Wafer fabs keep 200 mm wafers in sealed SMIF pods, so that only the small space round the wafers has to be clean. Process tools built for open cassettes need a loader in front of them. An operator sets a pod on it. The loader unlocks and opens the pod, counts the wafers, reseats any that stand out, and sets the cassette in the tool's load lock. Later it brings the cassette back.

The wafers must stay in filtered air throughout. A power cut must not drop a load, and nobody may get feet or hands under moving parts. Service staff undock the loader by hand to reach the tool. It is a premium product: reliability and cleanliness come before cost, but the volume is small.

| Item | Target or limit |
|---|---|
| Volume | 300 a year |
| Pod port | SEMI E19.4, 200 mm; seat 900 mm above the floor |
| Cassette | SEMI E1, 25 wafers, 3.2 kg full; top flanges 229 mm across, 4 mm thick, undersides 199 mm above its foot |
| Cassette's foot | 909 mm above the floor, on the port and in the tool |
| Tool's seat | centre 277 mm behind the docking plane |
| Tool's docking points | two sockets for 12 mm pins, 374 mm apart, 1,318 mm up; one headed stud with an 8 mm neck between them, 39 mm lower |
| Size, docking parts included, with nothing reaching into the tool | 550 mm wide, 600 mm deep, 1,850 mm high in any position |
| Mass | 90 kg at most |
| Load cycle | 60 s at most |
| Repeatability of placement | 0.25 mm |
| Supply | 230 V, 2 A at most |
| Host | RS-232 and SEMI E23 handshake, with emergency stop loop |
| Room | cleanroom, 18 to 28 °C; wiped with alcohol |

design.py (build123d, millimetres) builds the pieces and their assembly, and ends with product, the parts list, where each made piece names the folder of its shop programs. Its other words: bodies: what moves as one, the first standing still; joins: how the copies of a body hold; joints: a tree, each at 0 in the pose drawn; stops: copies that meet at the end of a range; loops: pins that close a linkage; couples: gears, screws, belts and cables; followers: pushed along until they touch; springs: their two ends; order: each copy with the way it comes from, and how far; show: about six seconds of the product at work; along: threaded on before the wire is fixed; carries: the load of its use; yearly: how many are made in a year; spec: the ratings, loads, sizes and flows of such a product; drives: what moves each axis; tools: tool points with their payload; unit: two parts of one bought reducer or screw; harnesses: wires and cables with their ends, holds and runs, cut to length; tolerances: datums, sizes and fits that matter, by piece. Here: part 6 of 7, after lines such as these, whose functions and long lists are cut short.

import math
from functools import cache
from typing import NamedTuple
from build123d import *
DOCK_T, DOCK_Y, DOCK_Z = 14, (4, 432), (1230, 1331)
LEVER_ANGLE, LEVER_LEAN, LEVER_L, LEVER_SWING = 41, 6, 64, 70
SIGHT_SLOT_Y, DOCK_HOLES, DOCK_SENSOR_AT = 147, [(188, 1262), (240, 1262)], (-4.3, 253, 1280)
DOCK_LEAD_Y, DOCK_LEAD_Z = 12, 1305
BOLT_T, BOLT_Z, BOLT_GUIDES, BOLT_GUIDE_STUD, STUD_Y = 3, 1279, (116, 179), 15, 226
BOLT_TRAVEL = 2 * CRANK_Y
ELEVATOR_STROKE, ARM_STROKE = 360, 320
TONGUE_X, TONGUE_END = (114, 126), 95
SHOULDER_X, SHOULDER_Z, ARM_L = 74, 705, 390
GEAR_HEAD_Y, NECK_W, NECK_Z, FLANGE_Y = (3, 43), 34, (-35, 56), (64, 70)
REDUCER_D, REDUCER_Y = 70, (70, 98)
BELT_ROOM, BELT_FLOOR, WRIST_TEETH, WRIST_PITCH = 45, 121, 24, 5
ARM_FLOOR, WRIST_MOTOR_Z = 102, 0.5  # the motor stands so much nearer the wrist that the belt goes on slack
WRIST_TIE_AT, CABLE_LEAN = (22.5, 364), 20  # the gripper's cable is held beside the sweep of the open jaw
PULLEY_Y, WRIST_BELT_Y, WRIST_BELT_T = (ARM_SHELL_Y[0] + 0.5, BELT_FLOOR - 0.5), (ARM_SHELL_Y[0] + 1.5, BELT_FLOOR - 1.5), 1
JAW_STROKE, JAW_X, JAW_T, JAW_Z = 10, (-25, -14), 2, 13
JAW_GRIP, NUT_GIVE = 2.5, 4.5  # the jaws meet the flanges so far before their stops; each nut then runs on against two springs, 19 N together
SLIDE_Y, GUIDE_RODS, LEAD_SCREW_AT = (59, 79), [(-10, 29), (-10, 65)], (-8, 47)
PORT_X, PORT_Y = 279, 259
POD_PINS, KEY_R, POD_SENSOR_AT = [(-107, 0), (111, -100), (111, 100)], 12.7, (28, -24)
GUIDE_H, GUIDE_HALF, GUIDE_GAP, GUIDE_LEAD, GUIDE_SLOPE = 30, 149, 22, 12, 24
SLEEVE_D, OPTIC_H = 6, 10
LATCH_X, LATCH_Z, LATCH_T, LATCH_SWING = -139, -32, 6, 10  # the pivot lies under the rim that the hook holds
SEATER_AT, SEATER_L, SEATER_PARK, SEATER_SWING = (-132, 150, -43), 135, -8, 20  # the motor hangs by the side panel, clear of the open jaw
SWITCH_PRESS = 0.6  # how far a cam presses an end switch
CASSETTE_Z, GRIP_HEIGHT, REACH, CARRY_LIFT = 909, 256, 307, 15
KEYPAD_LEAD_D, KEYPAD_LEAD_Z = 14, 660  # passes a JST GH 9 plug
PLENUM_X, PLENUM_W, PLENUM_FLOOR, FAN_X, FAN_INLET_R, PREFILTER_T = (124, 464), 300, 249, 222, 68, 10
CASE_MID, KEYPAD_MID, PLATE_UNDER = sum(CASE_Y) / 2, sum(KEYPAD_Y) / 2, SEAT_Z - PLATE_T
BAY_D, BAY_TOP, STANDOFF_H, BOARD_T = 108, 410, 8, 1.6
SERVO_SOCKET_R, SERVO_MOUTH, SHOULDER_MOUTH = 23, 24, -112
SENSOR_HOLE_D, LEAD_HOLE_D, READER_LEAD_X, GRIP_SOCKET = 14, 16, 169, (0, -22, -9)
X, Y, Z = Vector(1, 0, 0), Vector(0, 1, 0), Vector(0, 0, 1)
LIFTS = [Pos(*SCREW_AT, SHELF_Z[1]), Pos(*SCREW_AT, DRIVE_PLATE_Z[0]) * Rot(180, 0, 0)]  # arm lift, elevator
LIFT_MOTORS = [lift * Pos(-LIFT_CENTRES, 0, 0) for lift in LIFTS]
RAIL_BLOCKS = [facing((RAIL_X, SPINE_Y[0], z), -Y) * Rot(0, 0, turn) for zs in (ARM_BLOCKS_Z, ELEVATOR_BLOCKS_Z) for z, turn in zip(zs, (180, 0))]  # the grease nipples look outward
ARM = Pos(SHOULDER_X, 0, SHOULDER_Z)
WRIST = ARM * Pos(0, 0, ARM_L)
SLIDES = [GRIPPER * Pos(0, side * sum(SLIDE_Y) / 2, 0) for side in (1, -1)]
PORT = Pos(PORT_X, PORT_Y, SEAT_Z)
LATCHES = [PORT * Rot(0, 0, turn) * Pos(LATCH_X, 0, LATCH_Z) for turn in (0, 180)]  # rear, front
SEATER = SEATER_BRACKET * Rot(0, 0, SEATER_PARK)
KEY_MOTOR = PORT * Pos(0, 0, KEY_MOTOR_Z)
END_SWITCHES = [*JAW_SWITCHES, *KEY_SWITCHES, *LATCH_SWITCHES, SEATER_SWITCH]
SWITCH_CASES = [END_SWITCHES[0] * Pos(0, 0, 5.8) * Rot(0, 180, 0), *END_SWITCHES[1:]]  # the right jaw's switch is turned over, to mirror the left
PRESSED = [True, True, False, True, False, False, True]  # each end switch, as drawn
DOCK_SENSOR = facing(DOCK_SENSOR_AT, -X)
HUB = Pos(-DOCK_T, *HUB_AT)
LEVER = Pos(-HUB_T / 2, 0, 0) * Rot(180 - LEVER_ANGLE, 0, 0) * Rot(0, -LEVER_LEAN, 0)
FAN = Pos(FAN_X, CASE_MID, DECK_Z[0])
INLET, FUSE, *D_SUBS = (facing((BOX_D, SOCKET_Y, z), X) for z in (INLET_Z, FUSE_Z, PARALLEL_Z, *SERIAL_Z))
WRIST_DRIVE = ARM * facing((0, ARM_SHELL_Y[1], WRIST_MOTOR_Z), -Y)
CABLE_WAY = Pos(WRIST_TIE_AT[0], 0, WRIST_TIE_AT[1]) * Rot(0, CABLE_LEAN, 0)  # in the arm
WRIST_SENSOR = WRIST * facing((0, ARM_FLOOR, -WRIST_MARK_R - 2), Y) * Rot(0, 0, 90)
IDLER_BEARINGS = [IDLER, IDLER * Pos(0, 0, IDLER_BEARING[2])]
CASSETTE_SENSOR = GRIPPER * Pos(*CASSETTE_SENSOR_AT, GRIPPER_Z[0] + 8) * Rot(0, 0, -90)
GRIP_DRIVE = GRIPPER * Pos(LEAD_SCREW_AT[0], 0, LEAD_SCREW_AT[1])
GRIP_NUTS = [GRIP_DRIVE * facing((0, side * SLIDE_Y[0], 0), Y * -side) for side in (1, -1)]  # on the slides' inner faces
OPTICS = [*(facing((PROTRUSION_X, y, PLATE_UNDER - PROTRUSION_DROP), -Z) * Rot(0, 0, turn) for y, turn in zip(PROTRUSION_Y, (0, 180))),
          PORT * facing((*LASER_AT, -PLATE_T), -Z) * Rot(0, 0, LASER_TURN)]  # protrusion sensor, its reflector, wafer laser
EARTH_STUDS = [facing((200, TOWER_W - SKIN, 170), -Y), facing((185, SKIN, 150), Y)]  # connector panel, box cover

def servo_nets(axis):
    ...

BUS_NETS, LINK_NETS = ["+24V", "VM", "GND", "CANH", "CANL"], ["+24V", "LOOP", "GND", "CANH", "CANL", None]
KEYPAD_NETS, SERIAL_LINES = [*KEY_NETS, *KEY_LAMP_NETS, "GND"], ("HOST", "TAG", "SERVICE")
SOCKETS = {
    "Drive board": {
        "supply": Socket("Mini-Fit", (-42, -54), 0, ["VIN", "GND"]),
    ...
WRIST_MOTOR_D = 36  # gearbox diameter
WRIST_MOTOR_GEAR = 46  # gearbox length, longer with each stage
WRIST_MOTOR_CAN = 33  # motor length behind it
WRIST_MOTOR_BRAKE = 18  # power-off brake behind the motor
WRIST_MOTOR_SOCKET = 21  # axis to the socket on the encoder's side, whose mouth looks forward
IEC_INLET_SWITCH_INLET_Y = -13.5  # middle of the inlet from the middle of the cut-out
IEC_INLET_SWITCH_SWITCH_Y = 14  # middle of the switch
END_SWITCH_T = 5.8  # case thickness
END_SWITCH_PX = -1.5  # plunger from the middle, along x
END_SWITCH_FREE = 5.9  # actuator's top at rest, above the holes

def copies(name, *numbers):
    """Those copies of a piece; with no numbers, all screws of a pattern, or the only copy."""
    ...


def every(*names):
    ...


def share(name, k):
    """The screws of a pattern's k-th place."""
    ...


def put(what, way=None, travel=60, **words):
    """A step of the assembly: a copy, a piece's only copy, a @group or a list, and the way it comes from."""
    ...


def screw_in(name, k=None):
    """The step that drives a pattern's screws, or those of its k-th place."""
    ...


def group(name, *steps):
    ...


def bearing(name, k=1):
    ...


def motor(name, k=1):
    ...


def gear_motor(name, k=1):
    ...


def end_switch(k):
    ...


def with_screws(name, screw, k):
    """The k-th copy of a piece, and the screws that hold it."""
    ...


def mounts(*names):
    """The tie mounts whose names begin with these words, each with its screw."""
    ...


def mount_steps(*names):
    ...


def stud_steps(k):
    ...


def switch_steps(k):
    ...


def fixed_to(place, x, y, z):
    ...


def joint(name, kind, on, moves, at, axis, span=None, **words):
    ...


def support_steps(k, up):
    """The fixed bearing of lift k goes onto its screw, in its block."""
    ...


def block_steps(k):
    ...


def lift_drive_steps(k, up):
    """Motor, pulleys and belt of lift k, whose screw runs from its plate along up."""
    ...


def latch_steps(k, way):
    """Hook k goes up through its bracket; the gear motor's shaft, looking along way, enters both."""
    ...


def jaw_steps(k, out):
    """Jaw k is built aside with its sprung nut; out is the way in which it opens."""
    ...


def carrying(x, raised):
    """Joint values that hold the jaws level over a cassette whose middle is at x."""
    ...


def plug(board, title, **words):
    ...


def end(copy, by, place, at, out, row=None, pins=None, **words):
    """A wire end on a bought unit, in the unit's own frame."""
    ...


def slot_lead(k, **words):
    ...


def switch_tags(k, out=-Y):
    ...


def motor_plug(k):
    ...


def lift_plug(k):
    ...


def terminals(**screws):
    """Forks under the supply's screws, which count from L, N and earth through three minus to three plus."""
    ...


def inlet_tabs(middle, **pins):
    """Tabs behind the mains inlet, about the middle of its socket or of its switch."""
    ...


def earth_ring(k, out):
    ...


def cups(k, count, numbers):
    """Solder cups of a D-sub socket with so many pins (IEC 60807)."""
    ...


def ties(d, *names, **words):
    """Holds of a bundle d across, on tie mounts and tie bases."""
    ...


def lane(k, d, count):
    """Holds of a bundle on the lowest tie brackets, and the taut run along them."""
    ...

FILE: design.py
def round_motor(copy, d, y, angle):
    """A tie round the wrist motor, at an angle from the arm's length."""
    return {"tie": copy, "at": fixed_to(ARM * Pos(0, 0, WRIST_MOTOR_Z) * Rot(0, angle, 0), 0, y, WRIST_MOTOR_D / 2 + d / 2), "along": list(Y)}


def breakout(x, y, z, along):
    return {"at": [x, y, z], "along": list(along)}


def stuck(copy, x, y, z, along, **words):
    return {"by": "glue", "on": copy, **breakout(x, y, z, along), **words}


def covered(cover, *via):
    return {"via": list(via), "cover": cover}


def leads(to, size, amps, *colours, pins=None):
    return [(f"{to}.{pin}", f"{size} {colour}", amps) for pin, colour in zip(pins or range(1, len(colours) + 1), colours)]


def sensor_leads(to, size=None):
    return leads(to, size or FINE, 0.03, "brown", "blue", "black")


def switch_leads(to, size=None):
    return leads(to, size or FINE, 0.002, "white", "grey")


def motor_leads(to):
    return leads(to, "AWG26 PTFE", 0.45, "red", "black")


def encoder_motor_leads(to):
    plus, minus = leads(to, "AWG26 PTFE", 0.45, "red", "white", pins=(1, 6))
    return [plus, *leads(to, FINE, 0.01, "black", "yellow", "green", "blue", pins=(2, 3, 4, 5)), minus]


def wires(start, board, title, *targets):
    """The wires of a board's connector, pin by pin."""
    return [[net, f"{start}.{pin}", *target] for pin, (net, target) in enumerate(zip(SOCKETS[f"{board} board"][title].nets, sum(targets, [])), 1)]


def straight(start, to, nets, sizes):
    """Wires between like pins of two plugs. sizes: the wire and its amps, by pin."""
    return [[nets[pin - 1], f"{start}.{pin}", f"{to}.{pin}", *size] for pin, size in sizes.items()]


def cable(kind, d, start, to, nets, colours):
    return {"kind": kind, "d": d, "from": start, "to": to, "cores": [[nets[pin - 1], f"{pin}", f"{pin}", colour, 0.05] for pin, colour in colours.items()]}


def encoder_cable(axis):
    return cable("4x0.08 screened robot cable", 2.8, "servo", "motor", servo_nets(axis), {2: "brown", 3: "white", 7: "green", 8: "yellow"})


def can_pair(start, to):
    return cable("2x0.08 twisted pair, flex", 1.8, start, to, BUS_NETS, {4: "yellow", 5: "green"})


def earth_wire(name, after, first, second, *way):
    return {"name": name, "after": after, "ends": {"first": first, "second": second}, "runs": [["first", *way, "second"]],
            "wires": [["PE", *(f"{key}.{'PE' if 'pins' in side else 1}" for key, side in (("first", first), ("second", second))), "0.75 mm2 green-yellow"]]}


FINE, SUPPLE, MAINS_CORES = "AWG28 PTFE", "AWG28 flex", (("L", "brown"), ("N", "blue"))
WITH_GRIPPER = {"after": "Wrist cross screw-1"}
COLOURS = ["brown", "red", "orange", "yellow", "green", "blue", "violet", "grey", "white", "black"]
SERVO_WIRES = {1: ("AWG20 PTFE flex red", 3.3), 5: ("AWG20 PTFE flex black", 3.3), 6: ("AWG24 PTFE flex orange", 0.2), 10: ("AWG24 PTFE flex blue", 0.2)}
BUS_WIRES = {1: ("AWG22 PTFE flex red", 1.4), 2: ("AWG22 PTFE flex orange", 1.7), 3: ("AWG22 PTFE flex black", 2)}
HANDSHAKE_PINS, SERIAL_PINS = (*range(1, 9), *range(14, 22), 25, 24, 23, 12, 13), (2, 3, 5)  # SEMI E23: sinking lines, signal common on 25, 0 V on 24, 24 V on 23; the interlock loop on 12 and 13; TIA-574
(HEAD_HOLDS, HEAD_LANE), (PORT_HOLDS, PORT_LANE), (ARM_HOLDS, ARM_LANE) = lane(0, 5.4, 6), lane(1, 4, 6), lane(2, 6, 4)
HARNESSES = [
    {"name": "Mains link", "after": "Mains inlet-1",
     "ends": {"inlet": inlet_tabs(IEC_INLET_SWITCH_INLET_Y, L=(-7, -2), N=(7, -2)), "switch": inlet_tabs(IEC_INLET_SWITCH_SWITCH_Y, L=(-4, -3.5), N=(4, -3.5))},
     "runs": [["inlet", 62, [180, 20, 116], "switch"]],
     "wires": [[f"{net}_IN", f"inlet.{net}", f"switch.{net}", f"0.75 mm2 {colour}", 1] for net, colour in MAINS_CORES]},
    {"name": "Mains", "after": "Connector panel screw-1",
     "ends": {"switch": inlet_tabs(IEC_INLET_SWITCH_SWITCH_Y, L=(-4, 3.5), N=(4, 3.5)), "supply": terminals(L=1, N=2)}, "holds": ties(5.3, "mains"),
     "runs": [covered("sleeve", "switch", 132, [168, 20, 120], [152, 18, 76], "mains", 100, [60, 27, 70], "supply")],
     "wires": [[net, f"switch.{net}", f"supply.{net}", f"0.75 mm2 {colour}", 1] for net, colour in MAINS_CORES]},
    earth_wire("Earth", "Earth screw-1", inlet_tabs(IEC_INLET_SWITCH_INLET_Y, PE=(0, 2)) | {"after": "@connector panel"}, earth_ring(1, X), 65, [184, 42, 95]),
    earth_wire("Supply earth", "@connector panel", terminals(PE=3), earth_ring(2, -X), 90, [75, 44, 78]),
    earth_wire("Panel bond", "@connector panel", earth_ring(3, X), end("Earth stud-1", "ring M4", EARTH_STUDS[0], (0, 0, 0), -Y, Z), 52, [188, 52, 139]),
    earth_wire("Cover bond", "Earth screw-1", earth_ring(4, X), end("Earth stud-2", "ring M4", EARTH_STUDS[1], (0, 0, 0), -Y, Z), 120, [178, 40, 135], [182, 22, 185]),
    {"name": "Supply", "after": "Connector panel screw-1",
     "ends": {"source": terminals(minus=6, plus=7), "fuse": end("Fuse holder-1", "spade 4.8", FUSE, (0, 0, -34), -Z, Y, pitch=8), "drive": plug("Drive", "supply")},
     "holds": ties(4.5, "supply low", "supply high", "supply", "supply window", "bay supply", "wall supply") | {"fork": breakout(156, 40, 328, Z)},
     "runs": [["source", 150, [115, 34, 86], [152, 34, 112], "supply low", 121, "supply high", 40, "fork", 66, [144, 44, 357], "supply"], ["fork", 42, "fuse"],
              covered("twisted", "supply", 41.5, "supply window", 122, [52, 56, 362], [59, 68, 335], "bay supply", 138, [72, 82, 248], "wall supply", 138, [50, 212, 250], "drive")],
     "wires": [["+24V_RAW", "source.plus", "fuse.1", "AWG16 PTFE red", 6.3], ["VIN", "fuse.2", "drive.1", "AWG16 PTFE red", 6.3], ["GND", "source.minus", "drive.2", "AWG16 PTFE black", 6.3]]},
    {"name": "Host", "after": "Connector panel screw-1",
     "ends": {"handshake": plug("Controller", "handshake"), "serial": plug("Controller", "serial"), "parallel": cups(0, 25, HANDSHAKE_PINS),
              **{line: cups(k, 9, SERIAL_PINS) for k, line in enumerate(SERIAL_LINES, 1)}},
     "holds": ties(5.8, "host", "bay") | {"boards": breakout(42, 84, 205, Z), "panel": breakout(182, 48, 344, X), "lines": breakout(205, 46, 296, Z)},
     "runs": [covered("braid", "handshake", 60, "boards"), covered("braid", "serial", 140, [58, 150, 145], "boards"),
              covered("braid", "boards", 65, "bay", 150, [40, 72, 312], [50, 57, 335], [66, 43, 339], "host", 80, "panel", 60, "parallel"),
              covered("braid", "panel", 60, "lines"), *[["lines", length, [208, 34, z], line] for line, length, z in zip(SERIAL_LINES, (45, 60, 95), (284, 266, 231))]],
     "wires": wires("handshake", "Controller", "handshake", leads("parallel", FINE, 0.02, *COLOURS * 2, "pink", pins=HANDSHAKE_PINS))
              + wires("serial", "Controller", "serial", *[leads(line, FINE, 0.01, "yellow", "green", "black", pins=SERIAL_PINS) for line in SERIAL_LINES])},
    {"name": "Controller link", "after": "Connector panel screw-1",
     "ends": {"drive": plug("Drive", "controller"), "controller": plug("Controller", "drive")},
     "runs": [covered("braid", "drive", 105, [62, 252, 236], "controller")],
     "wires": straight("drive", "controller", LINK_NETS, {pin: (size, 0.2) for pin, (size, _) in BUS_WIRES.items()}), "cables": [can_pair("drive", "controller")]},
    {"name": "Arm lift", "after": "Connector panel screw-1",
     "ends": {"servo": plug("Drive", "arm lift", keyed="label"), "input": plug("Drive", "lift sensor"), "motor": lift_plug(1), "sensor": slot_lead(1)},
     "holds": ties(5.2, "lift") | {"fork": breakout(30, 80, 368, Y)},
     "runs": [covered("braid", "servo", 140, [48, 106, 290], [34, 108, 340], "fork"), covered("sleeve", "input", 115, [55, 135, 388], "fork"),
              covered("braid", "fork", 110, [28, 54, 372], [24, 34, 403], "lift"),
              covered("braid", "lift", 122, [21, 42, 474], [27, 28, 486], [40, 20, 468], "motor"), covered("sleeve", "lift", 140, [30, 48, 500], [64, 49, 513], "sensor")],
     "wires": straight("servo", "motor", servo_nets("LIFT"), SERVO_WIRES) + wires("input", "Drive", "lift sensor", sensor_leads("sensor")), "cables": [encoder_cable("LIFT")]},
    {"name": "Head", "after": "Connector panel screw-1",
     "ends": {"servo": plug("Drive", "elevator", keyed="label"), "inputs": plug("Drive", "head sensors"), "motor": lift_plug(2), "sensor": slot_lead(2),
              "dock": end("Dock sensor-1", "lead", DOCK_SENSOR, (1, -9, 3), -Y, Z, after="Dock bar screw-1")},
     "holds": HEAD_HOLDS | ties(5.5, "window 1") | ties(5.2, "head 1", "head 2") | {"fork": breakout(36, 82, 336, Y)}
              | {f"groove {k}": stuck("Dock bar-1", DOCK_SENSOR_AT[0] - 2, y, DOCK_LEAD_Z, Y, after="Dock bar screw-1") for k, y in enumerate((35, 135, 235), 1)},
     "runs": [["servo", 70, [52, 104, 318], "fork"], covered("sleeve", "inputs", 130, [50, 145, 365], "fork"),
              covered("braid", "fork", 53, "window 1", 142, [23, 10, 356], [24, 8, 405], *HEAD_LANE, 115.3, "head 1", 130.2, "head 2", 96, "motor"),
              covered("sleeve", "head 2", 140, [28, 30, 1442], [50, 49, 1436], [80, 49, 1428], "sensor"),
              covered("sleeve", "head 1", 84, [14, 9, DOCK_LEAD_Z], [0, 9, DOCK_LEAD_Z], "groove 1", 100.5, "groove 2", 100.5, "groove 3", 31, "dock")],
     "wires": straight("servo", "motor", servo_nets("ELEVATOR"), SERVO_WIRES) + wires("inputs", "Drive", "head sensors", sensor_leads("sensor"), sensor_leads("dock")), "cables": [encoder_cable("ELEVATOR")]},
    {"name": "Home sensor", "after": "Connector panel screw-1",
     "ends": {"input": plug("Drive", "home sensor"), "sensor": slot_lead(3)}, "holds": ties(2.2, "wall home", "home 1", "home 2"),
     "runs": [covered("sleeve", "input", 110, [62, 178, 250], "wall home", 105, [66, 78, 226], "home 1", 75.5, "home 2", 118, [70, 76, 90], [BAY_D, 80, 80], [118, 72, 88], "sensor")],
     "wires": wires("input", "Drive", "home sensor", sensor_leads("sensor"))},
    {"name": "Door", "after": "Connector panel screw-1",
     "ends": {"drive": plug("Drive", "door", fitted_in_place=True), "motor": end("Key motor tags-1", "solder", KEY_MOTOR, (68, 0, -13.5), -Z, Y, pitch=16),
              "locked": switch_tags(3), "unlocked": switch_tags(4), "pod": end("Pod sensor-1", "lead", PORT, (*POD_SENSOR_AT, -24), -Z, X)},
     "holds": ties(3.4, "beam 1", "beam 2", "beam 3", "sill", "post 1", "post 2", "post 3", "wall door") | {"fork": breakout(290, 275, 836, X)},
     "runs": [covered("braid", "drive", 142, [55, 320, 352], [41, 385, 345], "wall door", 72, [40, 395, BAY_TOP], "post 3", 131, "post 2", 131, "post 1",
                      135, [32, 388, 770], "sill", 110, [36, 285, 822], "beam 3", 91, "beam 2", 106, "beam 1", 26, "fork"),
              ["fork", 75, [335, 268, 845], "motor"], ["fork", 75, [306, 286, 858], [303, 284, 880], "unlocked"], ["fork", 95, [306, 262, 846], [300, 239, 852], [299, 238, 878], "locked"],
              ["fork", 85, [312, 262, 845], [309, 238, 854], "pod"]],
     "wires": wires("drive", "Drive", "door", motor_leads("motor"), *map(switch_leads, ("locked", "unlocked", "pod")))},
    # The elevator's cable stands in a rolling loop, bonded flat, between the sixth bracket and the carriage's trough, and follows the tongue to the port board.
    {"name": "Port bus", "after": "Connector panel screw-1",
     "ends": {"drive": plug("Drive", "port", keyed="label"), "port": plug("Port", "bus", after="Gusset screw-1")},
     "holds": PORT_HOLDS | {"bracket 6": lane(1, 5.8, 6)[0]["bracket 6"] | {"row": list(Y)}} | ties(5.8, "port loop", row=list(Y)) | ties(4, "window 3")
              | ties(4, "bus", after="Gusset screw-1") | {"tongue": stuck("Tongue-1", TONGUE_X[0] - 2.2, 88, 908, -Z, after="Gusset screw-1")},
     "runs": [covered("braid", "drive", 138, [52, 115, 376], [33, 60, 362], "window 3", 122, [27, 12, 380], [31, 8, 405], *PORT_LANE),
              covered("bonded", "bracket 6", 325, [36, 8, 1176], [70, 8, 1206], [105, 9, 1158], "port loop"),
              covered("braid", "port loop", 116, [106, 19, 952], [110, 56, 938], "tongue", 90, [112, 89, 874], [132, 90, 869], "bus", 75, [202, 84, 853], "port")],
     "wires": straight("drive", "port", BUS_NETS, BUS_WIRES), "cables": [can_pair("drive", "port")]},
    # The arm's cable rolls likewise from the fourth bracket; its bus goes on under the carriage and up to the shoulder's axis in a free loop.
    {"name": "Arm trunk", "after": "Connector panel screw-1",
     "ends": {"servo": plug("Drive", "shoulder", keyed="label"), "bus": plug("Drive", "arm", keyed="label"), "arm": plug("Arm", "bus"),
              "motor": end("Shoulder motor-1", "Micro-Fit 2x5", ARM, (SERVO_SOCKET_R, sum(GEAR_HEAD_Y) / 2, SHOULDER_MOUTH), Z, Y)},
     "holds": ARM_HOLDS | ties(6, "window 2", "arm loop", "channel") | ties(4, "channel end", "shoulder loop") | {"fork": breakout(38, 82, 351, Y), "gearbox": round_motor("Wrist motor-1", 4, 155, 135)},
     "runs": [["servo", 52, "fork"], ["bus", 72, "fork"],
              covered("braid", "fork", 54, "window 2", 132, [33, 15, 366], [37, 13, 405], *ARM_LANE, 312, [45, 7, 906], [77, 8, 938], [108, 9, 906], [110, 10, 860], "arm loop", 48.5, "channel"),
              ["channel", 80, "motor"],
              covered("braid", "channel", 108.5, "channel end", 90, [100, 13, 539], [80, 16, 535], [65, 28, 542], "shoulder loop", 330, [66, 150, 548], [76, 208, 615], "gearbox", 65, [96, 136, 708], "arm")],
     "wires": straight("servo", "motor", servo_nets("SHOULDER"), SERVO_WIRES) + straight("bus", "arm", BUS_NETS, BUS_WIRES), "cables": [encoder_cable("SHOULDER"), can_pair("bus", "arm")]},

    {"name": "Wrist motor", "after": "Wrist shaft screw-1",
     "ends": {"arm": plug("Arm", "wrist", keyed="label"),
              "motor": end("Wrist motor can-1", "JST PH 8", WRIST_DRIVE, (0, WRIST_MOTOR_SOCKET, -WRIST_MOTOR_GEAR - WRIST_MOTOR_CAN - WRIST_MOTOR_BRAKE), Z, X)},
     "holds": {"gearbox": round_motor("Wrist motor-1", 3.8, 158, -45)},
     "runs": [covered("braid", "arm", 38, "gearbox", 64, "motor")],
     "wires": straight("arm", "motor", SOCKETS["Arm board"]["wrist"].nets,
                       {1: ("AWG24 PTFE red", 1), 6: ("AWG24 PTFE white", 1), 7: ("AWG24 PTFE orange", 0.1), 8: ("AWG24 PTFE violet", 0.1)}
                       | {pin: (f"{FINE} {colour}", 0.02) for pin, colour in enumerate(("black", "yellow", "green", "blue"), 2)})},
    {"name": "Arm sensors", "after": "Arm hub screw-1",
     "ends": {"arm": plug("Arm", "sensors", keyed="label", after="Arm shell screw-1"), "upright": slot_lead(4), "wrist": end("Wrist sensor-1", "lead", WRIST_SENSOR, (6, 0, 2), X, Y)},
     "holds": {name: stuck("Arm plate-1", x, ARM_FLOOR + 1.2, z, Z) for name, x, z in (("low", 63, 820), ("middle", 66, 915), ("high", SHOULDER_X, 1045))}
              | {"fork": breakout(72, 114, 886, Y) | {"body": "arm"}},
     "runs": [["arm", 26, "fork"], covered("sleeve", "fork", 37, "middle", 131, "high", 29, "wrist"), covered("sleeve", "fork", 73, "low", 75, [61, 100.5, 793], [62, 95, 772], "upright")],
     "wires": wires("arm", "Arm", "sensors", sensor_leads("upright"), sensor_leads("wrist"))},
    # The gripper's cable is laid into the open arm shell, and held clear of the belt's two strands.
    {"name": "Gripper", "after": "Arm board screw-1",
     "ends": {"arm": plug("Arm", "gripper", fitted_in_place=True), "motor": end("Grip motor-1", "JST PH 4", GRIP_DRIVE, GRIP_SOCKET, -Y, X) | WITH_GRIPPER,
              "right": switch_tags(1, Z) | WITH_GRIPPER, "left": switch_tags(2, Z) | WITH_GRIPPER,
              "cassette": end("Cassette sensor-1", "lead", CASSETTE_SENSOR, (-12, 0, OPTIC_H / 2), -X, Y) | WITH_GRIPPER},
     "holds": ties(3.8, "wrist loop") | ties(3.8, "gripper", **WITH_GRIPPER) | {"shell": stuck("Arm shell-1", SHOULDER_X + 5, BELT_FLOOR - 2, 950, Z), "fork": breakout(66, 262, 1084, Z)}
              | {"slot": stuck("Arm shell-1", *fixed_to(ARM * CABLE_WAY, 0, BELT_FLOOR - 2, -40), fixed_to(Rot(0, CABLE_LEAN, 0), 0, 0, 1))},
     "runs": [covered("sleeve", "arm", 82, [81, 121, 891], "shell", 82, "slot", 42, "wrist loop", 105, [104, 150, 1082], "gripper", 90, [66, 235, 1061], [66, 255, 1070], "fork"),
              ["fork", 75, [73, 245, 1105], [73, 226, 1124], "motor"], ["fork", 60, [68, 280, 1094], [72, 298, 1080], "right"], ["fork", 60, [68, 244, 1094], [72, 225, 1080], "left"],
              ["fork", 66, [58, 252, 1097], [54, 238, 1083], "cassette"]],
     "wires": wires("arm", "Arm", "gripper", leads("motor", SUPPLE, 0.7, "black", "green", "red", "blue"), switch_leads("right", SUPPLE), switch_leads("left", SUPPLE),
                    sensor_leads("cassette", SUPPLE))},
    {"name": "Port rear", "after": "Keypad screw-1",
     "ends": {"port": plug("Port", "rear"), "latch": motor_plug(1), "shut": switch_tags(5), "seater": motor_plug(3), "home": switch_tags(7),
              "beam": end("Protrusion sensor-1", "lead", OPTICS[0], (-12, 0, 5), -X, Y), "laser": end("Wafer laser-1", "lead", OPTICS[2], (-12, 0, 5), -X, Y)},
     "holds": ties(4, "rear 1", "rear 2", "rear 3") | ties(2.4, "stile") | {"fork": breakout(145, 104, 876, X)},
     "runs": [covered("sleeve", "port", 45, "fork", 65, [124, 118, 876], "rear 1", 66, "rear 2", 112, [114.5, 250, 876], [114.5, 275, 876], "rear 3"),
              ["rear 3", 84, [113, 372, 872], "home"], ["fork", 85, [134, 102, 864], [142, 84, 842], "beam"],
              ["rear 3", 62, [126, 341, 877], [143, 334, 877], "laser"], ["fork", 80, [135, 116, 874], [140, 150, 872], "latch"], ["rear 2", 60, [111, 246, 858], "shut"],
              ["rear 3", 130, [113, 355, 858], [108, 405, 838], "stile", 100, [111, 410, 775], [132, 405, 756], "seater"]],
     "wires": wires("port", "Port", "rear", encoder_motor_leads("latch"), switch_leads("shut"), switch_leads("home"), encoder_motor_leads("seater"), sensor_leads("beam"), sensor_leads("laser"))},
    # The keypad is plugged while it is held off its post; the slack then goes back through the hole.
    {"name": "Port front", "after": mounts("keypad")[-1],
     "ends": {"port": plug("Port", "front"), "latch": motor_plug(2), "shut": switch_tags(6), "reader": end("Tag reader-1", "lead", PORT, (READER_LEAD_X, 0, GUIDE_H), -Z, Y),
              "lamps": plug("Lamp", "port"), "keypad": plug("Keypad", "port")},
     "holds": ties(4.8, "front 1", "front 2") | ties(4, "front 3") | ties(3.4, "keypad 1", "keypad 2"),
     "runs": [covered("sleeve", "port", 70, [444, 110, 875], "front 1", 81, "front 2", 145.5, "front 3"),
              covered("sleeve", "front 1", 60, [446, 161, 884], "lamps"), covered("sleeve", "front 2", 95, [449, 256, 882], "reader"), ["front 2", 56, [451, 250, 856], "shut"],
              ["front 3", 85, [446, 385, 874], [422, 378, 868], "latch"], covered("braid", "front 3", 80, [455, 404, 866], "keypad 1", 131, "keypad 2", 125, [444, 411, 668], [446, 411, 646], [468, KEYPAD_MID, KEYPAD_LEAD_Z], "keypad")],
     "wires": wires("port", "Port", "front", encoder_motor_leads("latch"), switch_leads("shut"), leads("reader", FINE, 0.08, "brown", "blue", "green", "yellow"),
                    leads("lamps", FINE, 0.01, *COLOURS[:4], "black"), leads("keypad", FINE, 0.01, *COLOURS[:8], "black"))},
    {"name": "Fan", "after": "Deck rail screw-1",
     "ends": {"port": plug("Port", "fan"), "fan": end("Fan stator-1", "lead", FAN, (0, 0, 0), Z, X)}, "holds": ties(3, "fan 1", "fan 2", "fan 3", "fan 4", "deck 1", "deck 2", "deck 3"),
     "runs": [covered("braid", "port", 110, [400, 82, 848], [445, 82, 840], "fan 1", 141, "fan 2", 141, "fan 3", 141, "fan 4",
                      80, [442, 91, 352], "deck 1", 101, "deck 2", 140, [244, 128, 342], "deck 3", 70, [FAN_X, 238, 346], "fan")],
     "wires": wires("port", "Port", "fan", leads("fan", "AWG22 PTFE", 1.3, "red", "blue"), leads("fan", FINE, 0.01, "violet", "white", pins=(3, 4)))},
]

# ---------------------------------------------------------------- the machine
LIFT_NAMES = ((1, "arm lift", "Arm"), (2, "elevator", "Elevator"))
JAW_SIDES = ((1, "right"), (2, "left"))
SWITCH_CAMS = [("gripper", "Jaw cam-1"), ("gripper", "Jaw cam-2"), ("frame", "Key rotor-1"), ("frame", "Key rotor-1"),
               ("enclosure", "Latch hook-1"), ("enclosure", "Latch hook-2"), ("enclosure", "Wafer seater-1")]  # what carries each end switch, and what presses it
PORT_LEVERS = {"rear latch": "Latch hook-1", "front latch": "Latch hook-2", "seater": "Wafer seater-1"}
RAISED, AT_WAFERS = {"elevator": ELEVATOR_STROKE}, {"elevator": 150}
PICK, PLACE = PORT_X, -REACH  # x of the cassette's middle on the port and in the tool


def pairs(*names):
    return [copy for name in names for copy in copies(name, 1, 2)]


def joined(how, host, guests):
    return [[guest, host, how] for guest in guests]


BODIES = {
    "frame": ["Base-1"],
    "enclosure": [
        *every("Elevator carriage", "Elevator carriage screw", "Elevator ball nut", "Tongue", "Tongue screw", "Gusset", "Gusset screw", "Gusset foot screw", "Port plate", "Left pod guide",
               "Right pod guide", "Pod guide screw", "Fascia", "Fascia screw", "Fascia front screw", "Fault lamp", "Tag reader", "Reader screw", "Latch bracket screw", "Seater bracket",
               "Seater stop", "Seater bracket screw", "Port motor screw", "Left corner post", "Right corner post", "Left stile", "Right stile", "Enclosure post screw", "Corner post screw",
               "Post tie screw", "Post tie foot screw", "Side strip", "Side strip screw", "Left panel screw", "Right panel screw", "Front panel", "Front panel screw", "Front window",
               "Window clip", "Window clip screw", "Panel clip", "Keypad housing", "Keypad screw", "Window tape", "Shield frame", "Shield pane", "Shield tape", "Shield screw",
               "Shield post screw", "Deck", "Deck screw", "Deck rail screw", "Grille", "Grille screw", "Plenum", "Plenum gasket", "Plenum screw", "ULPA filter", "Filter screw", "Fan stator",
               "Fan screw", "Inlet ring", "Prefilter", "Inlet ring screw", "Protrusion sensor", "Reflector", "Wafer laser", "Optic screw", "Port board", "Port board screw", "Keypad board",
               "Lamp board", "Shield post", "Post foot screw", "Shield top screw", "Shield tail screw", "Slot cover", "Slot cover screw", "Protrusion screw"),
        *pairs("Tongue dowel", "Gusset dowel", "Post tie", "Latch bracket", "Side panel", "Window retainer", "Deck rail", "Filter bar", "Fascia sleeve", "Fascia front sleeve"),
        *[copy for name in ("Status lamp", "Keypad lamp", "Port motor", "Port motor can") for copy in copies(name, 1, 2, 3)],
        *copies("Gasket spacer", *range(1, 9)), *copies("Corner bead", 1, 2, 3, 4), *copies("Optic spacer", 1, 2, 3, 4), *copies("Board spacer", *range(1, 7)), *copies("Push button", *range(1, 6)), *copies("Rail block", 3, 4),
        *mounts("port loop", "bus", "rear", "front", "stile", "keypad", "fan", "deck"), *share("Ball nut screw", 2), *share("Panel clip screw", 1), *with_screws("Loop trough", "Trough screw", 2),
        *with_screws("Lift flag", "Flag screw", 2), *with_screws("Lift flag", "Flag screw", 3), *[copy for k in (5, 6, 7) for copy in end_switch(k) + share("Switch screw", k)]],
    "arm carriage": [
        *every("Arm carriage", "Arm carriage screw", "Arm ball nut", "Shoulder motor", "Shoulder motor screw", "Shoulder neck", "Neck screw", "Reducer housing", "Reducer screw",
               "Shoulder flag", "Shoulder flag screw"),
        *pairs("Rail block"), *share("Ball nut screw", 1), *with_screws("Lift flag", "Flag screw", 1), *with_screws("Loop trough", "Trough screw", 1), *mounts("arm loop", "channel", "shoulder loop")],
    **{f"{lift} screw": [f"{screw} ball screw-1", *(f"{name}-{k}" for name in ("Support sleeve", "Lock nut", "Steady bearing inner ring", "Screw pulley", "Screw pulley set screw"))]
       for k, lift, screw in LIFT_NAMES},
    **{f"{lift} rotor": [f"{name}-{k}" for name in ("Lift motor shaft", "Motor pulley", "Motor pulley set screw")] for k, lift, _ in LIFT_NAMES},
    "shoulder rotor": every("Shoulder motor shaft", "Wave generator"),
    "arm": [
        *every("Arm plate", "Arm shell", "Reducer output", "Arm hub screw", "Arm shell screw", "Wrist motor", "Wrist motor can", "Wrist motor screw", "Wrist belt",
               "Wrist back bearing outer ring", "Wrist front bearing outer ring", "Wrist sensor", "Wrist sensor screw", "Arm board", "Arm board lid", "Arm board screw", "Arm lid screw",
               "Wrist wave washer", "Idler pin", "Idler washer", "Idler screw"),
        *pairs("Idler bearing inner ring", "Arm dowel"), *copies("Board spacer", 7, 8, 9, 10), *mounts("wrist loop"), *with_screws("Slot sensor", "Slot sensor screw", 4)],
    "wrist rotor": every("Wrist motor shaft", "Wrist drive pulley"),
    "wrist idler": ["Idler roller-1", *pairs("Idler bearing outer ring")],
    "gripper": [
        *every("Gripper frame", "Wrist shaft", "Wrist pulley", "Wrist back bearing inner ring", "Wrist front bearing inner ring", "Wrist washer", "Wrist shaft screw", "Wrist block",
               "Wrist cross screw", "Wrist block screw", "Gripper plate", "Gripper plate screw", "Gripper lid", "Gripper lid screw", "Grip bridge", "Grip bridge screw", "Grip motor",
               "Grip motor screw", "Rod set screw", "Cassette sensor", "Cassette sensor screw"),
        *copies("Wrist spacer", 1, 2, 3, 4), *pairs("Guide rod"), *mounts("gripper"), *[copy for k in (1, 2) for copy in end_switch(k) + share("Switch screw", k)]],
    "grip rotor": every("Grip lead screw"),
    **{f"{side} jaw": [f"Jaw slide-{k}", *with_screws("Jaw finger", "Finger screw", k), *with_screws("Jaw pad", "Pad screw", k), *with_screws("Jaw cam", "Jaw cam screw", k),
                       *copies("Nut guide", 2 * k - 1, 2 * k), *copies("Grip spring", 2 * k - 1, 2 * k)] for k, side in JAW_SIDES},
    **{f"{side} nut": [f"Grip nut-{k}"] for k, side in JAW_SIDES},
    "door key": [*every("Key rotor", "Key motor shaft", "Rotor set screw"), *pairs("Key pin")],
    **{name: [lever, f"Port motor shaft-{k}", f"Port set screw-{k}"] for k, (name, lever) in enumerate(PORT_LEVERS.items(), 1)},
    **{f"plunger {k}": [f"End switch plunger-{k}"] for k in range(1, len(END_SWITCHES) + 1)},
    "impeller": every("Fan impeller"),
    "dock lever": every("Lever hub", "Crank pin", "Dock lever", "Ball knob"),
    "dock bolt": every("Dock bolt"),
}

FASCIA_LEDS, KEYPAD_PARTS = [*copies("Status lamp", 1, 2, 3), "Fault lamp-1"], [*copies("Keypad lamp", 1, 2, 3), *copies("Push button", *range(1, 6))]
JOINS = [
    *joined("press", "Lever hub-1", every("Crank pin", "Dock lever")),
    *joined("press", "Tower cover-1", pairs("Clinch nut")),
    *joined("press", "Connector panel-1", copies("Clinch nut", 3, 4)),
    *joined("weld", "Connector panel-1", ["Earth stud-1", "Box floor-1"]),
    *joined("snap", "Connector panel-1", every("Fuse holder", "Mains inlet")),
    *joined("weld", "Box cover-1", ["Earth stud-2"]),
    *joined("press", "Electronics bay-1", copies("Board standoff", *range(1, 13))),
    *joined("snap", "Electronics bay-1", pairs("Grommet")),
    *joined("glue", "Electronics bay-1", copies("Tie base", 1, 2, 3)),
    *joined("press", "Spine-1", [*pairs("Spine dowel"), *copies("Rail dowel", 1, 2, 3), *copies("Support dowel", 1, 2, 3, 4)]),
    *joined("press", "Screw steady-1", pairs("Bumper")),
    *[[f"Steady bearing inner ring-{k}", f"{screw} ball screw-1", "press"] for k, _, screw in LIFT_NAMES],
    *joined("press", "Elevator carriage-1", pairs("Tongue dowel")),
    *joined("press", "Tongue-1", pairs("Gusset dowel")),
    *joined("press", "Shoulder motor shaft-1", every("Wave generator")),
    *joined("press", "Arm plate-1", pairs("Arm dowel")),
    *joined("press", "Wrist motor shaft-1", every("Wrist drive pulley")),
    *joined("press", "Idler roller-1", pairs("Idler bearing outer ring")),
    *joined("press", "Idler pin-1", pairs("Idler bearing inner ring")),
    *joined("press", "Arm shell-1", every("Wrist front bearing outer ring")),
    *joined("press", "Door beam-1", pairs("Door dowel")),
    *joined("press", "Port door-1", copies("Pod pin", 1, 2, 3)),
    *joined("press", "Key rotor-1", pairs("Key pin")),
    *joined("press", "Seater bracket-1", every("Seater stop")),
    *joined("press", "Fascia-1", FASCIA_LEDS),
    *joined("solder", "Lamp board-1", FASCIA_LEDS),
    *joined("press", "Keypad housing-1", KEYPAD_PARTS),
    *joined("solder", "Keypad board-1", KEYPAD_PARTS),
    *joined("glue", "Front panel-1", [*pairs("Window retainer"), "Window tape-1"]),
    *joined("glue", "Front window-1", every("Window tape")),
    *joined("glue", "Shield pane-1", every("Shield tape")),
    *joined("glue", "Shield frame-1", every("Shield tape")),
    *joined("glue", "Plenum-1", copies("Corner bead", 1, 2, 3, 4)),
]

BELT_MID, ON_ROD = Pos(0, sum(WRIST_BELT_Y) / 2, 0), Pos(GUIDE_RODS[0][0], 0, GUIDE_RODS[0][1])
BOLT_MID_X = BOLT_T / 2 - DOCK_T
JOINTS = [
    joint("elevator", "slide", "frame", "enclosure", RAIL_BLOCKS[2], Z, (0, ELEVATOR_STROKE)),
    joint("arm lift", "slide", "frame", "arm carriage", RAIL_BLOCKS[0], Z, (0, ARM_STROKE), after=RAISED),
    joint("shoulder", "hinge", "arm carriage", "arm", ARM * Pos(0, REDUCER_Y[1] - 4, 0), Y, (-68, 45), after=RAISED),
    joint("wrist", "hinge", "arm", "gripper", WRIST * BELT_MID, Y, (-135, 10), after=RAISED),
    joint("grip", "slide", "gripper", "right jaw", SLIDES[0] * ON_ROD, Y, (0, JAW_STROKE)),
    joint("left jaw", "slide", "gripper", "left jaw", SLIDES[1] * ON_ROD, -Y, (0, JAW_STROKE)),
    *[joint(f"{side} nut", "slide", f"{side} jaw", f"{side} nut", nut, Vector(*map(round, nut.z_axis.direction)), (0, NUT_GIVE)) for (_, side), nut in zip(JAW_SIDES, GRIP_NUTS)],
    joint("grip rotor", "hinge", "gripper", "grip rotor", GRIP_DRIVE, Y),
    *[joint(f"{lift} screw", "hinge", "frame", f"{lift} screw", LIFTS[k - 1], Z) for k, lift, _ in LIFT_NAMES],
    *[joint(f"{lift} rotor", "hinge", "frame", f"{lift} rotor", LIFT_MOTORS[k - 1], Z) for k, lift, _ in LIFT_NAMES],
    joint("shoulder rotor", "hinge", "arm carriage", "shoulder rotor", ARM * Pos(0, GEAR_HEAD_Y[1], 0), Y),
    joint("wrist rotor", "hinge", "arm", "wrist rotor", WRIST_DRIVE, Y),
    joint("wrist idler", "hinge", "arm", "wrist idler", IDLER_BEARINGS[1], Y),
    joint("door key", "hinge", "frame", "door key", KEY_MOTOR, Z, (0, 90)),
    joint("rear latch", "hinge", "enclosure", "rear latch", LATCHES[0], Y, (0, LATCH_SWING)),
    joint("front latch", "hinge", "enclosure", "front latch", LATCHES[1], -Y, (0, LATCH_SWING)),
    joint("seater", "hinge", "enclosure", "seater", SEATER, Z, (0, SEATER_SWING), after=AT_WAFERS),
    joint("fan", "hinge", "enclosure", "impeller", FAN, Z),
    joint("dock lever", "hinge", "frame", "dock lever", HUB, -X, (0, LEVER_SWING), holds_by=["Lever wave washer-1", "Lever hub-1"]),
    joint("dock bolt", "slide", "frame", "dock bolt", Pos(BOLT_MID_X, BOLT_GUIDES[0], BOLT_Z), -Y, (0, BOLT_TRAVEL)),
    *[joint(f"plunger {k}", "slide", body, f"plunger {k}", case * Pos(END_SWITCH_PX, END_SWITCH_FREE - 1, END_SWITCH_T / 2), -case.y_axis.direction,
            (-SWITCH_PRESS, 0) if pressed else (0, SWITCH_PRESS)) for k, ((body, _), case, pressed) in enumerate(zip(SWITCH_CAMS, SWITCH_CASES, PRESSED), 1)],
]

ORDER = [
    group("spine", put("Spine"), put(copies("Spine dowel", 1, 2), -Z, 15)),
    *[group(f"foot {k}", put(f"Levelling foot-{k}"), put(f"Foot lock nut-{k}", Z, 35)) for k in range(1, 5)],
    group("frame", put("Base"), *[put(f"@foot {k}", -Z, 40) for k in range(1, 5)], put("@spine", Z), put("Right post", Z), screw_in("Base screw")),
    put("@frame"), put("Rear post", -Y), screw_in("Post screw"), put("Sill", -X), screw_in("Sill screw"), put("Header", -X), screw_in("Header screw"),
    *mount_steps("supply", "lift", "host", "mains", "window", "sill", "post"), put(copies("Earth washer", 1, 2, 3, 4), -Y, 5), screw_in("Earth screw"),
    put(copies("Rail dowel", 1, 2, 3), -Y, 15), put("Slot sensor-1", -Y, 20), screw_in("Slot sensor screw", 1), put("Slot sensor-2", -Y, 20), screw_in("Slot sensor screw", 2),
    put("Slot sensor-3", Y, 20), screw_in("Slot sensor screw", 3), put("Lift rail", -Y), screw_in("Rail screw"), put(copies("Rail block", 1, 2, 3, 4), Z, 860), put("Shelf", -Y, 80),
    screw_in("Shelf screw"),
    group("arm lift", put("Arm carriage"), put(every("Arm ball screw", "Arm ball nut"), -Z, 400), screw_in("Ball nut screw", 1), *support_steps(1, Z), put("Lift flag-1", -Z, 20),
          screw_in("Flag screw", 1), put("Loop trough-1", -Y, 20), screw_in("Trough screw", 1), *mount_steps("arm loop", "channel", "shoulder loop")),
    put("@arm lift", path=[[0, 0, 25], [0, -70, 0]]), screw_in("Arm carriage screw"), *block_steps(1), *lift_drive_steps(1, Z),
    group("steady", put("Screw steady"), put(bearing("Steady bearing"), -Z, 20), put("Steady spring", Z, 30), put(bearing("Steady bearing", 2), Z, 20), put("Bumper-1", -Z, 10),
          put("Bumper-2", Z, 10)),
    put("@steady", path=[[0, 0, 20], [0, -70, 0]]), screw_in("Steady screw"),
    group("elevator", put("Elevator carriage"), put(every("Elevator ball screw", "Elevator ball nut"), Z, 120), screw_in("Ball nut screw", 2), *support_steps(2, -Z),
          put("Lift flag-2", Z, 20), screw_in("Flag screw", 2), put("Loop trough-2", -Y, 20), screw_in("Trough screw", 2), *mount_steps("port loop")),
    put("@elevator", path=[[0, 0, 20], [0, -110, 0]]), screw_in("Elevator carriage screw"), *block_steps(2), put(copies("Tongue dowel", 1, 2), Y, 25), put("Drive plate", Z),
    screw_in("Drive plate screw"), *lift_drive_steps(2, -Z), put(every("Stop buffer", "Stop bush"), -Y), put(["Stop buffer-2", "Stop bush-2"], -Y), screw_in("Stop screw"),
    put(copies("Tie bracket", *range(1, 7)), -Y, 20), screw_in("Tie bracket screw"), *mount_steps("head"), put("Shoulder neck", Y), screw_in("Neck screw"),
    put(every("Reducer housing", "Reducer output", "Wave generator"), Y), screw_in("Reducer screw"), put(motor("Shoulder motor"), -Y, 90), screw_in("Shoulder motor screw"),
    put("Shoulder flag", Y, 30), screw_in("Shoulder flag screw"),
    group("idler", put("Idler roller"), put(bearing("Idler bearing"), Y, 10), put(bearing("Idler bearing", 2), -Y, 10), put("Idler pin", Y, 15)),
    group("arm plate", put("Arm plate"), put("Slot sensor-4", -Y, 20), screw_in("Slot sensor screw", 4), put("Wrist sensor", Y, 20), screw_in("Wrist sensor screw")),
    put("@arm plate", Y), screw_in("Arm hub screw"), put(copies("Arm dowel", 1, 2), Y, 15), put("Wrist wave washer", Y, 15), put(bearing("Wrist back bearing"), Y, 15),
    group("arm shell", put("Arm shell"), put(bearing("Wrist front bearing"), -Y, 25), put(gear_motor("Wrist motor"), Y, 30), screw_in("Wrist motor screw"), put("Wrist shaft", Y, 40),
          put("@idler", -Y, 20), put("Idler washer", Y, 10), screw_in("Idler screw"), put("Wrist drive pulley", -Y, 25), put("Wrist pulley", -Y, 25), put("Wrist belt", in_place="wound"),
          *mount_steps("wrist loop"), put(copies("Board spacer", 7, 8, 9, 10), Y, 10), put("Arm board", Y, 20), screw_in("Arm board screw")),
    put("@arm shell", Y), screw_in("Arm shell screw"), put("Wrist washer", -Y, 10), put("Wrist shaft screw", path=[[0, -14, 0], [-120, 0, 0]]),
    jaw_steps(1, Y), jaw_steps(2, -Y),
    group("grip drive", put(every("Grip motor", "Grip lead screw")), put("Grip bridge", Y, 160), screw_in("Grip motor screw"), put("@jaw 1", Y, 70), put("@jaw 2", -Y, 70)),
    group("gripper plate", put("Gripper plate"), *switch_steps(1), *switch_steps(2)),
    group("gripper", put("Gripper frame"), put("Cassette sensor", -X, 20), put(copies("Cassette sensor screw", 1, 2), path=[[0, 0, 18], [-20, 0, 0]]), put("@grip drive", -X),
          put(copies("Guide rod", 1, 2), Y, 200), screw_in("Rod set screw"), put("@gripper plate", X), screw_in("Gripper plate screw"), screw_in("Grip bridge screw"),
          put("Jaw pad-1", Y, 20), screw_in("Pad screw", 1), put("Jaw pad-2", -Y, 20), screw_in("Pad screw", 2), *mount_steps("gripper"), put(copies("Wrist spacer", 1, 2, 3, 4), -Y, 10),
          put("Wrist block", -Y, 30), screw_in("Wrist block screw")),
    put("@gripper", path=[[0, 22, 0], [150, 0, 0]]), screw_in("Wrist cross screw"), put("Gripper lid", -X), screw_in("Gripper lid screw"),
    group("key rotor", put("Key rotor"), put(copies("Key pin", 1, 2), Z, 20)),
    group("key drive", put("Key bridge"), put(every("Key motor", "Key motor shaft", "Key motor can", "Key motor tags"), -Z, 30), screw_in("Key motor screw"), *switch_steps(3),
          *switch_steps(4), put("@key rotor", Z, 20), screw_in("Rotor set screw")),
    group("port door", put("Port door"), put(copies("Pod pin", 1, 2, 3), Z, 20), put("Pod sensor", -Z, 30), put("Sensor nut", -Z, 20), put("@key drive", -Z, 40),
          screw_in("Key bridge screw")),
    put("Door beam", X), screw_in("Beam screw"), *mount_steps("beam"), put(copies("Door dowel", 1, 2), Z, 15), put("@port door", Z), screw_in("Port door screw"),
    group("bay", put("Electronics bay"), put(copies("Board standoff", *range(1, 13)), X, 15), put("Grommet-1", Z, 10), put("Grommet-2", X, 10), put(copies("Tie base", 1, 2), -X, 10),
          put("Tie base-3", -Y, 10), put("Controller board", -X, 120), screw_in("Controller board screw"), put("Drive board", -X, 120), screw_in("Drive board screw")),
    put(every("Power supply", "Terminal cover"), -Y), put(copies("Supply screw", 1, 2, 3, 4), path=[[0, 20, 0], [-130, 0, 0]]), put("@bay", -X, 130), screw_in("Bay left screw"),
    screw_in("Bay right screw"), *mount_steps("bay", "home"), put("Panel clip-2", -Z, 20), screw_in("Panel clip screw", 2),
    group("connector panel", put("Connector panel"), put("Box floor", -Z, 20), *stud_steps(1), put(copies("Clinch nut", 3, 4), -X, 10),
          put(["Parallel socket-1", "Serial socket-1", "Serial socket-2", "Serial socket-3"], -X, 20), put(copies("Jack post", *range(1, 9)), X, 10), put("Fuse holder", X, 40),
          put(every("Mains inlet", "Mains rocker"), X, 40)),
    put("@connector panel", X, 110), screw_in("Connector panel screw"), put("Arm board lid", path=[[0, 20, 0], [0, 0, 135], [-150, 0, 0]]),
    put(copies("Arm lid screw"), path=[[0, 30, 0], [0, 0, 135], [-150, 0, 0]]), put("Apron", X, 120), screw_in("Apron left screw"),
    screw_in("Apron right screw"), latch_steps(1, Y), latch_steps(2, -Y),
    group("port drive 3", put("Seater bracket"), put("Seater stop", Z, 10), put(gear_motor("Port motor", 3), -Z, 20), screw_in("Port motor screw", 3), *switch_steps(7),
          put("Wafer seater", Z, 15), screw_in("Port set screw", 3)),
    group("fascia", put("Fascia"), put(["Status lamp-1", "Status lamp-2", "Status lamp-3", "Fault lamp-1"], -Z, 35), put("Lamp board", -Z, 30), put("Tag reader", Z, 20),
          screw_in("Reader screw"), put(["Fascia sleeve-1", "Fascia sleeve-2", "Fascia front sleeve-1", "Fascia front sleeve-2"], -Z, 35)),
    group("front", put("Front panel"), put("Window tape", -X, 20), put("Front window", -X, 20), put(copies("Window retainer", 1, 2), -X, 20), put("Window clip", -X, 20),
          screw_in("Window clip screw")),
    group("keypad", put("Keypad housing"), put(copies("Push button", *range(1, 6)), X, 20), put(copies("Keypad lamp", 1, 2, 3), -X, 20), put("Keypad board", -X, 20)),
    group("plenum", put("Plenum"), put(copies("Corner bead", 1, 2, 3, 4), in_place="poured"), put("Inlet ring", Z, 100), put("Prefilter", -Z, 20), screw_in("Inlet ring screw")),
    group("fan and filter", put("Deck"), put(copies("Deck rail", 1, 2), -Z, 20), screw_in("Deck screw"), put("Grille", Z, 20), screw_in("Grille screw"), *mount_steps("deck"),
          put(pairs("Post tie"), Z, 20), screw_in("Post tie foot screw"),
          put(every("Fan stator", "Fan impeller"), -Z), screw_in("Fan screw"), put("ULPA filter", -Z), put(copies("Filter bar", 1, 2), -Z, 20), screw_in("Filter screw"),
          put("Plenum gasket", -Z, 80), put(copies("Gasket spacer", *range(1, 9)), -Z, 10), put("@plenum", -Z, 100), screw_in("Plenum screw")),
    group("enclosure", put("Port plate"), put(every("Left pod guide", "Right pod guide"), Z, 40), screw_in("Pod guide screw"), *mount_steps("bus", "rear", "front"),
          put("Wafer laser", -Z, 20), screw_in("Optic screw"), put("@port drive 1", -Z), put("@port drive 2", -Z), screw_in("Latch bracket screw"), put("@port drive 3", -Z),
          screw_in("Seater bracket screw"), put(copies("Optic spacer", 1, 2, 3, 4), -Z, 20), put(every("Protrusion sensor", "Reflector"), -Z), screw_in("Protrusion screw"), put("@fascia", Z),
          screw_in("Fascia screw"), screw_in("Fascia front screw"), put("Panel clip-1", -Z, 20), screw_in("Panel clip screw", 1),
          put(copies("Board spacer", *range(1, 7)), -Z, 10), put("Port board", -Z, 20),
          screw_in("Port board screw"), put(every("Left corner post", "Right corner post", "Left stile", "Right stile"), -Z), screw_in("Enclosure post screw"),
          screw_in("Corner post screw"), put("Gusset", Z), screw_in("Gusset foot screw"), *mount_steps("stile", "keypad", "fan"), put("@keypad", X, 20), screw_in("Keypad screw"),
          put("@fan and filter", -Z, 230), screw_in("Deck rail screw"), *[put(f"Post tie screw-{k}", path=[[-60, 0, 0], [0, 60 * side, 0]]) for k, side in ((1, -1), (2, 1))],
          put(copies("Side panel", 1, 2), -Z, 790), put("@front", -Z, 790), screw_in("Front panel screw"), screw_in("Left panel screw"), screw_in("Right panel screw"),
          put("Side strip", Y, 20), screw_in("Side strip screw"), put("Lift flag-3", -Z, 20), screw_in("Flag screw", 3)),
    put("@enclosure", path=[[0, 0, 135], [500, 0, 0]]), put("Tongue", path=[[0, 20, 0], [0, 0, 140], [200, 0, 0]]), screw_in("Tongue screw"), screw_in("Gusset screw"),
    put(copies("Gusset dowel", 1, 2), -X, 22),
    group("shield post", put("Shield post"), put("Slot cover", -Y, 10), screw_in("Slot cover screw")),
    put("@shield post", path=[[0, 0, 140], [200, 0, 0]]), screw_in("Post foot screw"),
    group("shield", put("Shield frame"), put("Shield tape", -X, 70), put("Shield pane", -X, 70)),
    put("@shield", path=[[0, 0, 140], [420, 0, 0]]), screw_in("Shield screw"), screw_in("Shield post screw"), screw_in("Shield top screw"), screw_in("Shield tail screw"),
    put("Fixed pane", Z, 330), put("Top bar", Z, 20), screw_in("Top bar screw"), put("Tower cap", Z, 30), screw_in("Cap screw"),
    group("lever", put("Lever hub"), put("Crank pin", X, 15), put("Dock lever", LEVER.z_axis.direction, 15), put("Ball knob", LEVER.z_axis.direction, 20)),
    group("dock", put("Dock bar"), put(["Dock pin-1", "Dock pin-2", "Dock rest-1"], -X, 20), screw_in("Dock pin screw"), put("Dock sensor", -X, 20), screw_in("Dock sensor screw"),
          put("Dock bolt", -X, 20), put(copies("Bolt guide", 1, 2), -X, 20), put(copies("Guide nut", 1, 2), X, 10), put("Bolt keeper", -X, 20), screw_in("Keeper screw"), put("@lever", -X, 40),
          put("Lever wave washer", -X, 10), put("Lever pivot", -X, 30)),
    put("@dock", -X), screw_in("Dock bar screw"),
    group("tower cover", put("Tower cover"), put(copies("Clinch nut", 1, 2), -X, 10), put(copies("Handle ferrule", 1, 2), X, 10), put("Handle", X, 20), screw_in("Handle screw")),
    put("@tower cover", X, 180), screw_in("Tower cover screw"),
    group("box cover", put("Box cover"), *stud_steps(2)),
    put("@box cover", -Y, 20), screw_in("Box cover screw"), put("Rear panel", -X, 20), screw_in("Rear panel screw"), put("Bay door", -X, 20), screw_in("Bay door screw"),
    group("guard", put("Guard"), put(copies("Guard bracket", 1, 2), -Y, 20), screw_in("Guard left screw")),
    put("@guard", X, 500), screw_in("Guard bracket screw"), screw_in("Guard right screw"),
]

SHOW = [
    {"move": {"rear latch": LATCH_SWING, "front latch": LATCH_SWING, "door key": 90}, "seconds": 0.5},
    {"move": AT_WAFERS | {"fan": 600}, "seconds": 0.6},
    {"move": {"seater": SEATER_SWING}, "seconds": 0.15},
    {"move": {"seater": 0}, "seconds": 0.15},
    {"move": RAISED | {"fan": 1440}, "seconds": 0.8},
    {"move": carrying(40, CARRY_LIFT) | {"grip": JAW_STROKE}, "seconds": 0.7},
    {"move": carrying(170, CARRY_LIFT), "seconds": 0.4, "steady": True},
    {"move": carrying(PICK, 0), "seconds": 0.5, "steady": True},
    {"move": {"grip": JAW_GRIP}, "seconds": 0.25},
    {"move": {"right nut": JAW_GRIP, "left nut": JAW_GRIP}, "seconds": 0.1},
    *[{"move": carrying(x, CARRY_LIFT), "seconds": 0.35, "steady": True} for x in (PICK, 170, 40, -90, -210, PLACE)],
    {"move": carrying(PLACE, 0), "seconds": 0.3},
    {"move": {"right nut": 0, "left nut": 0}, "seconds": 0.1},
    {"move": {"grip": JAW_STROKE}, "seconds": 0.25},
]
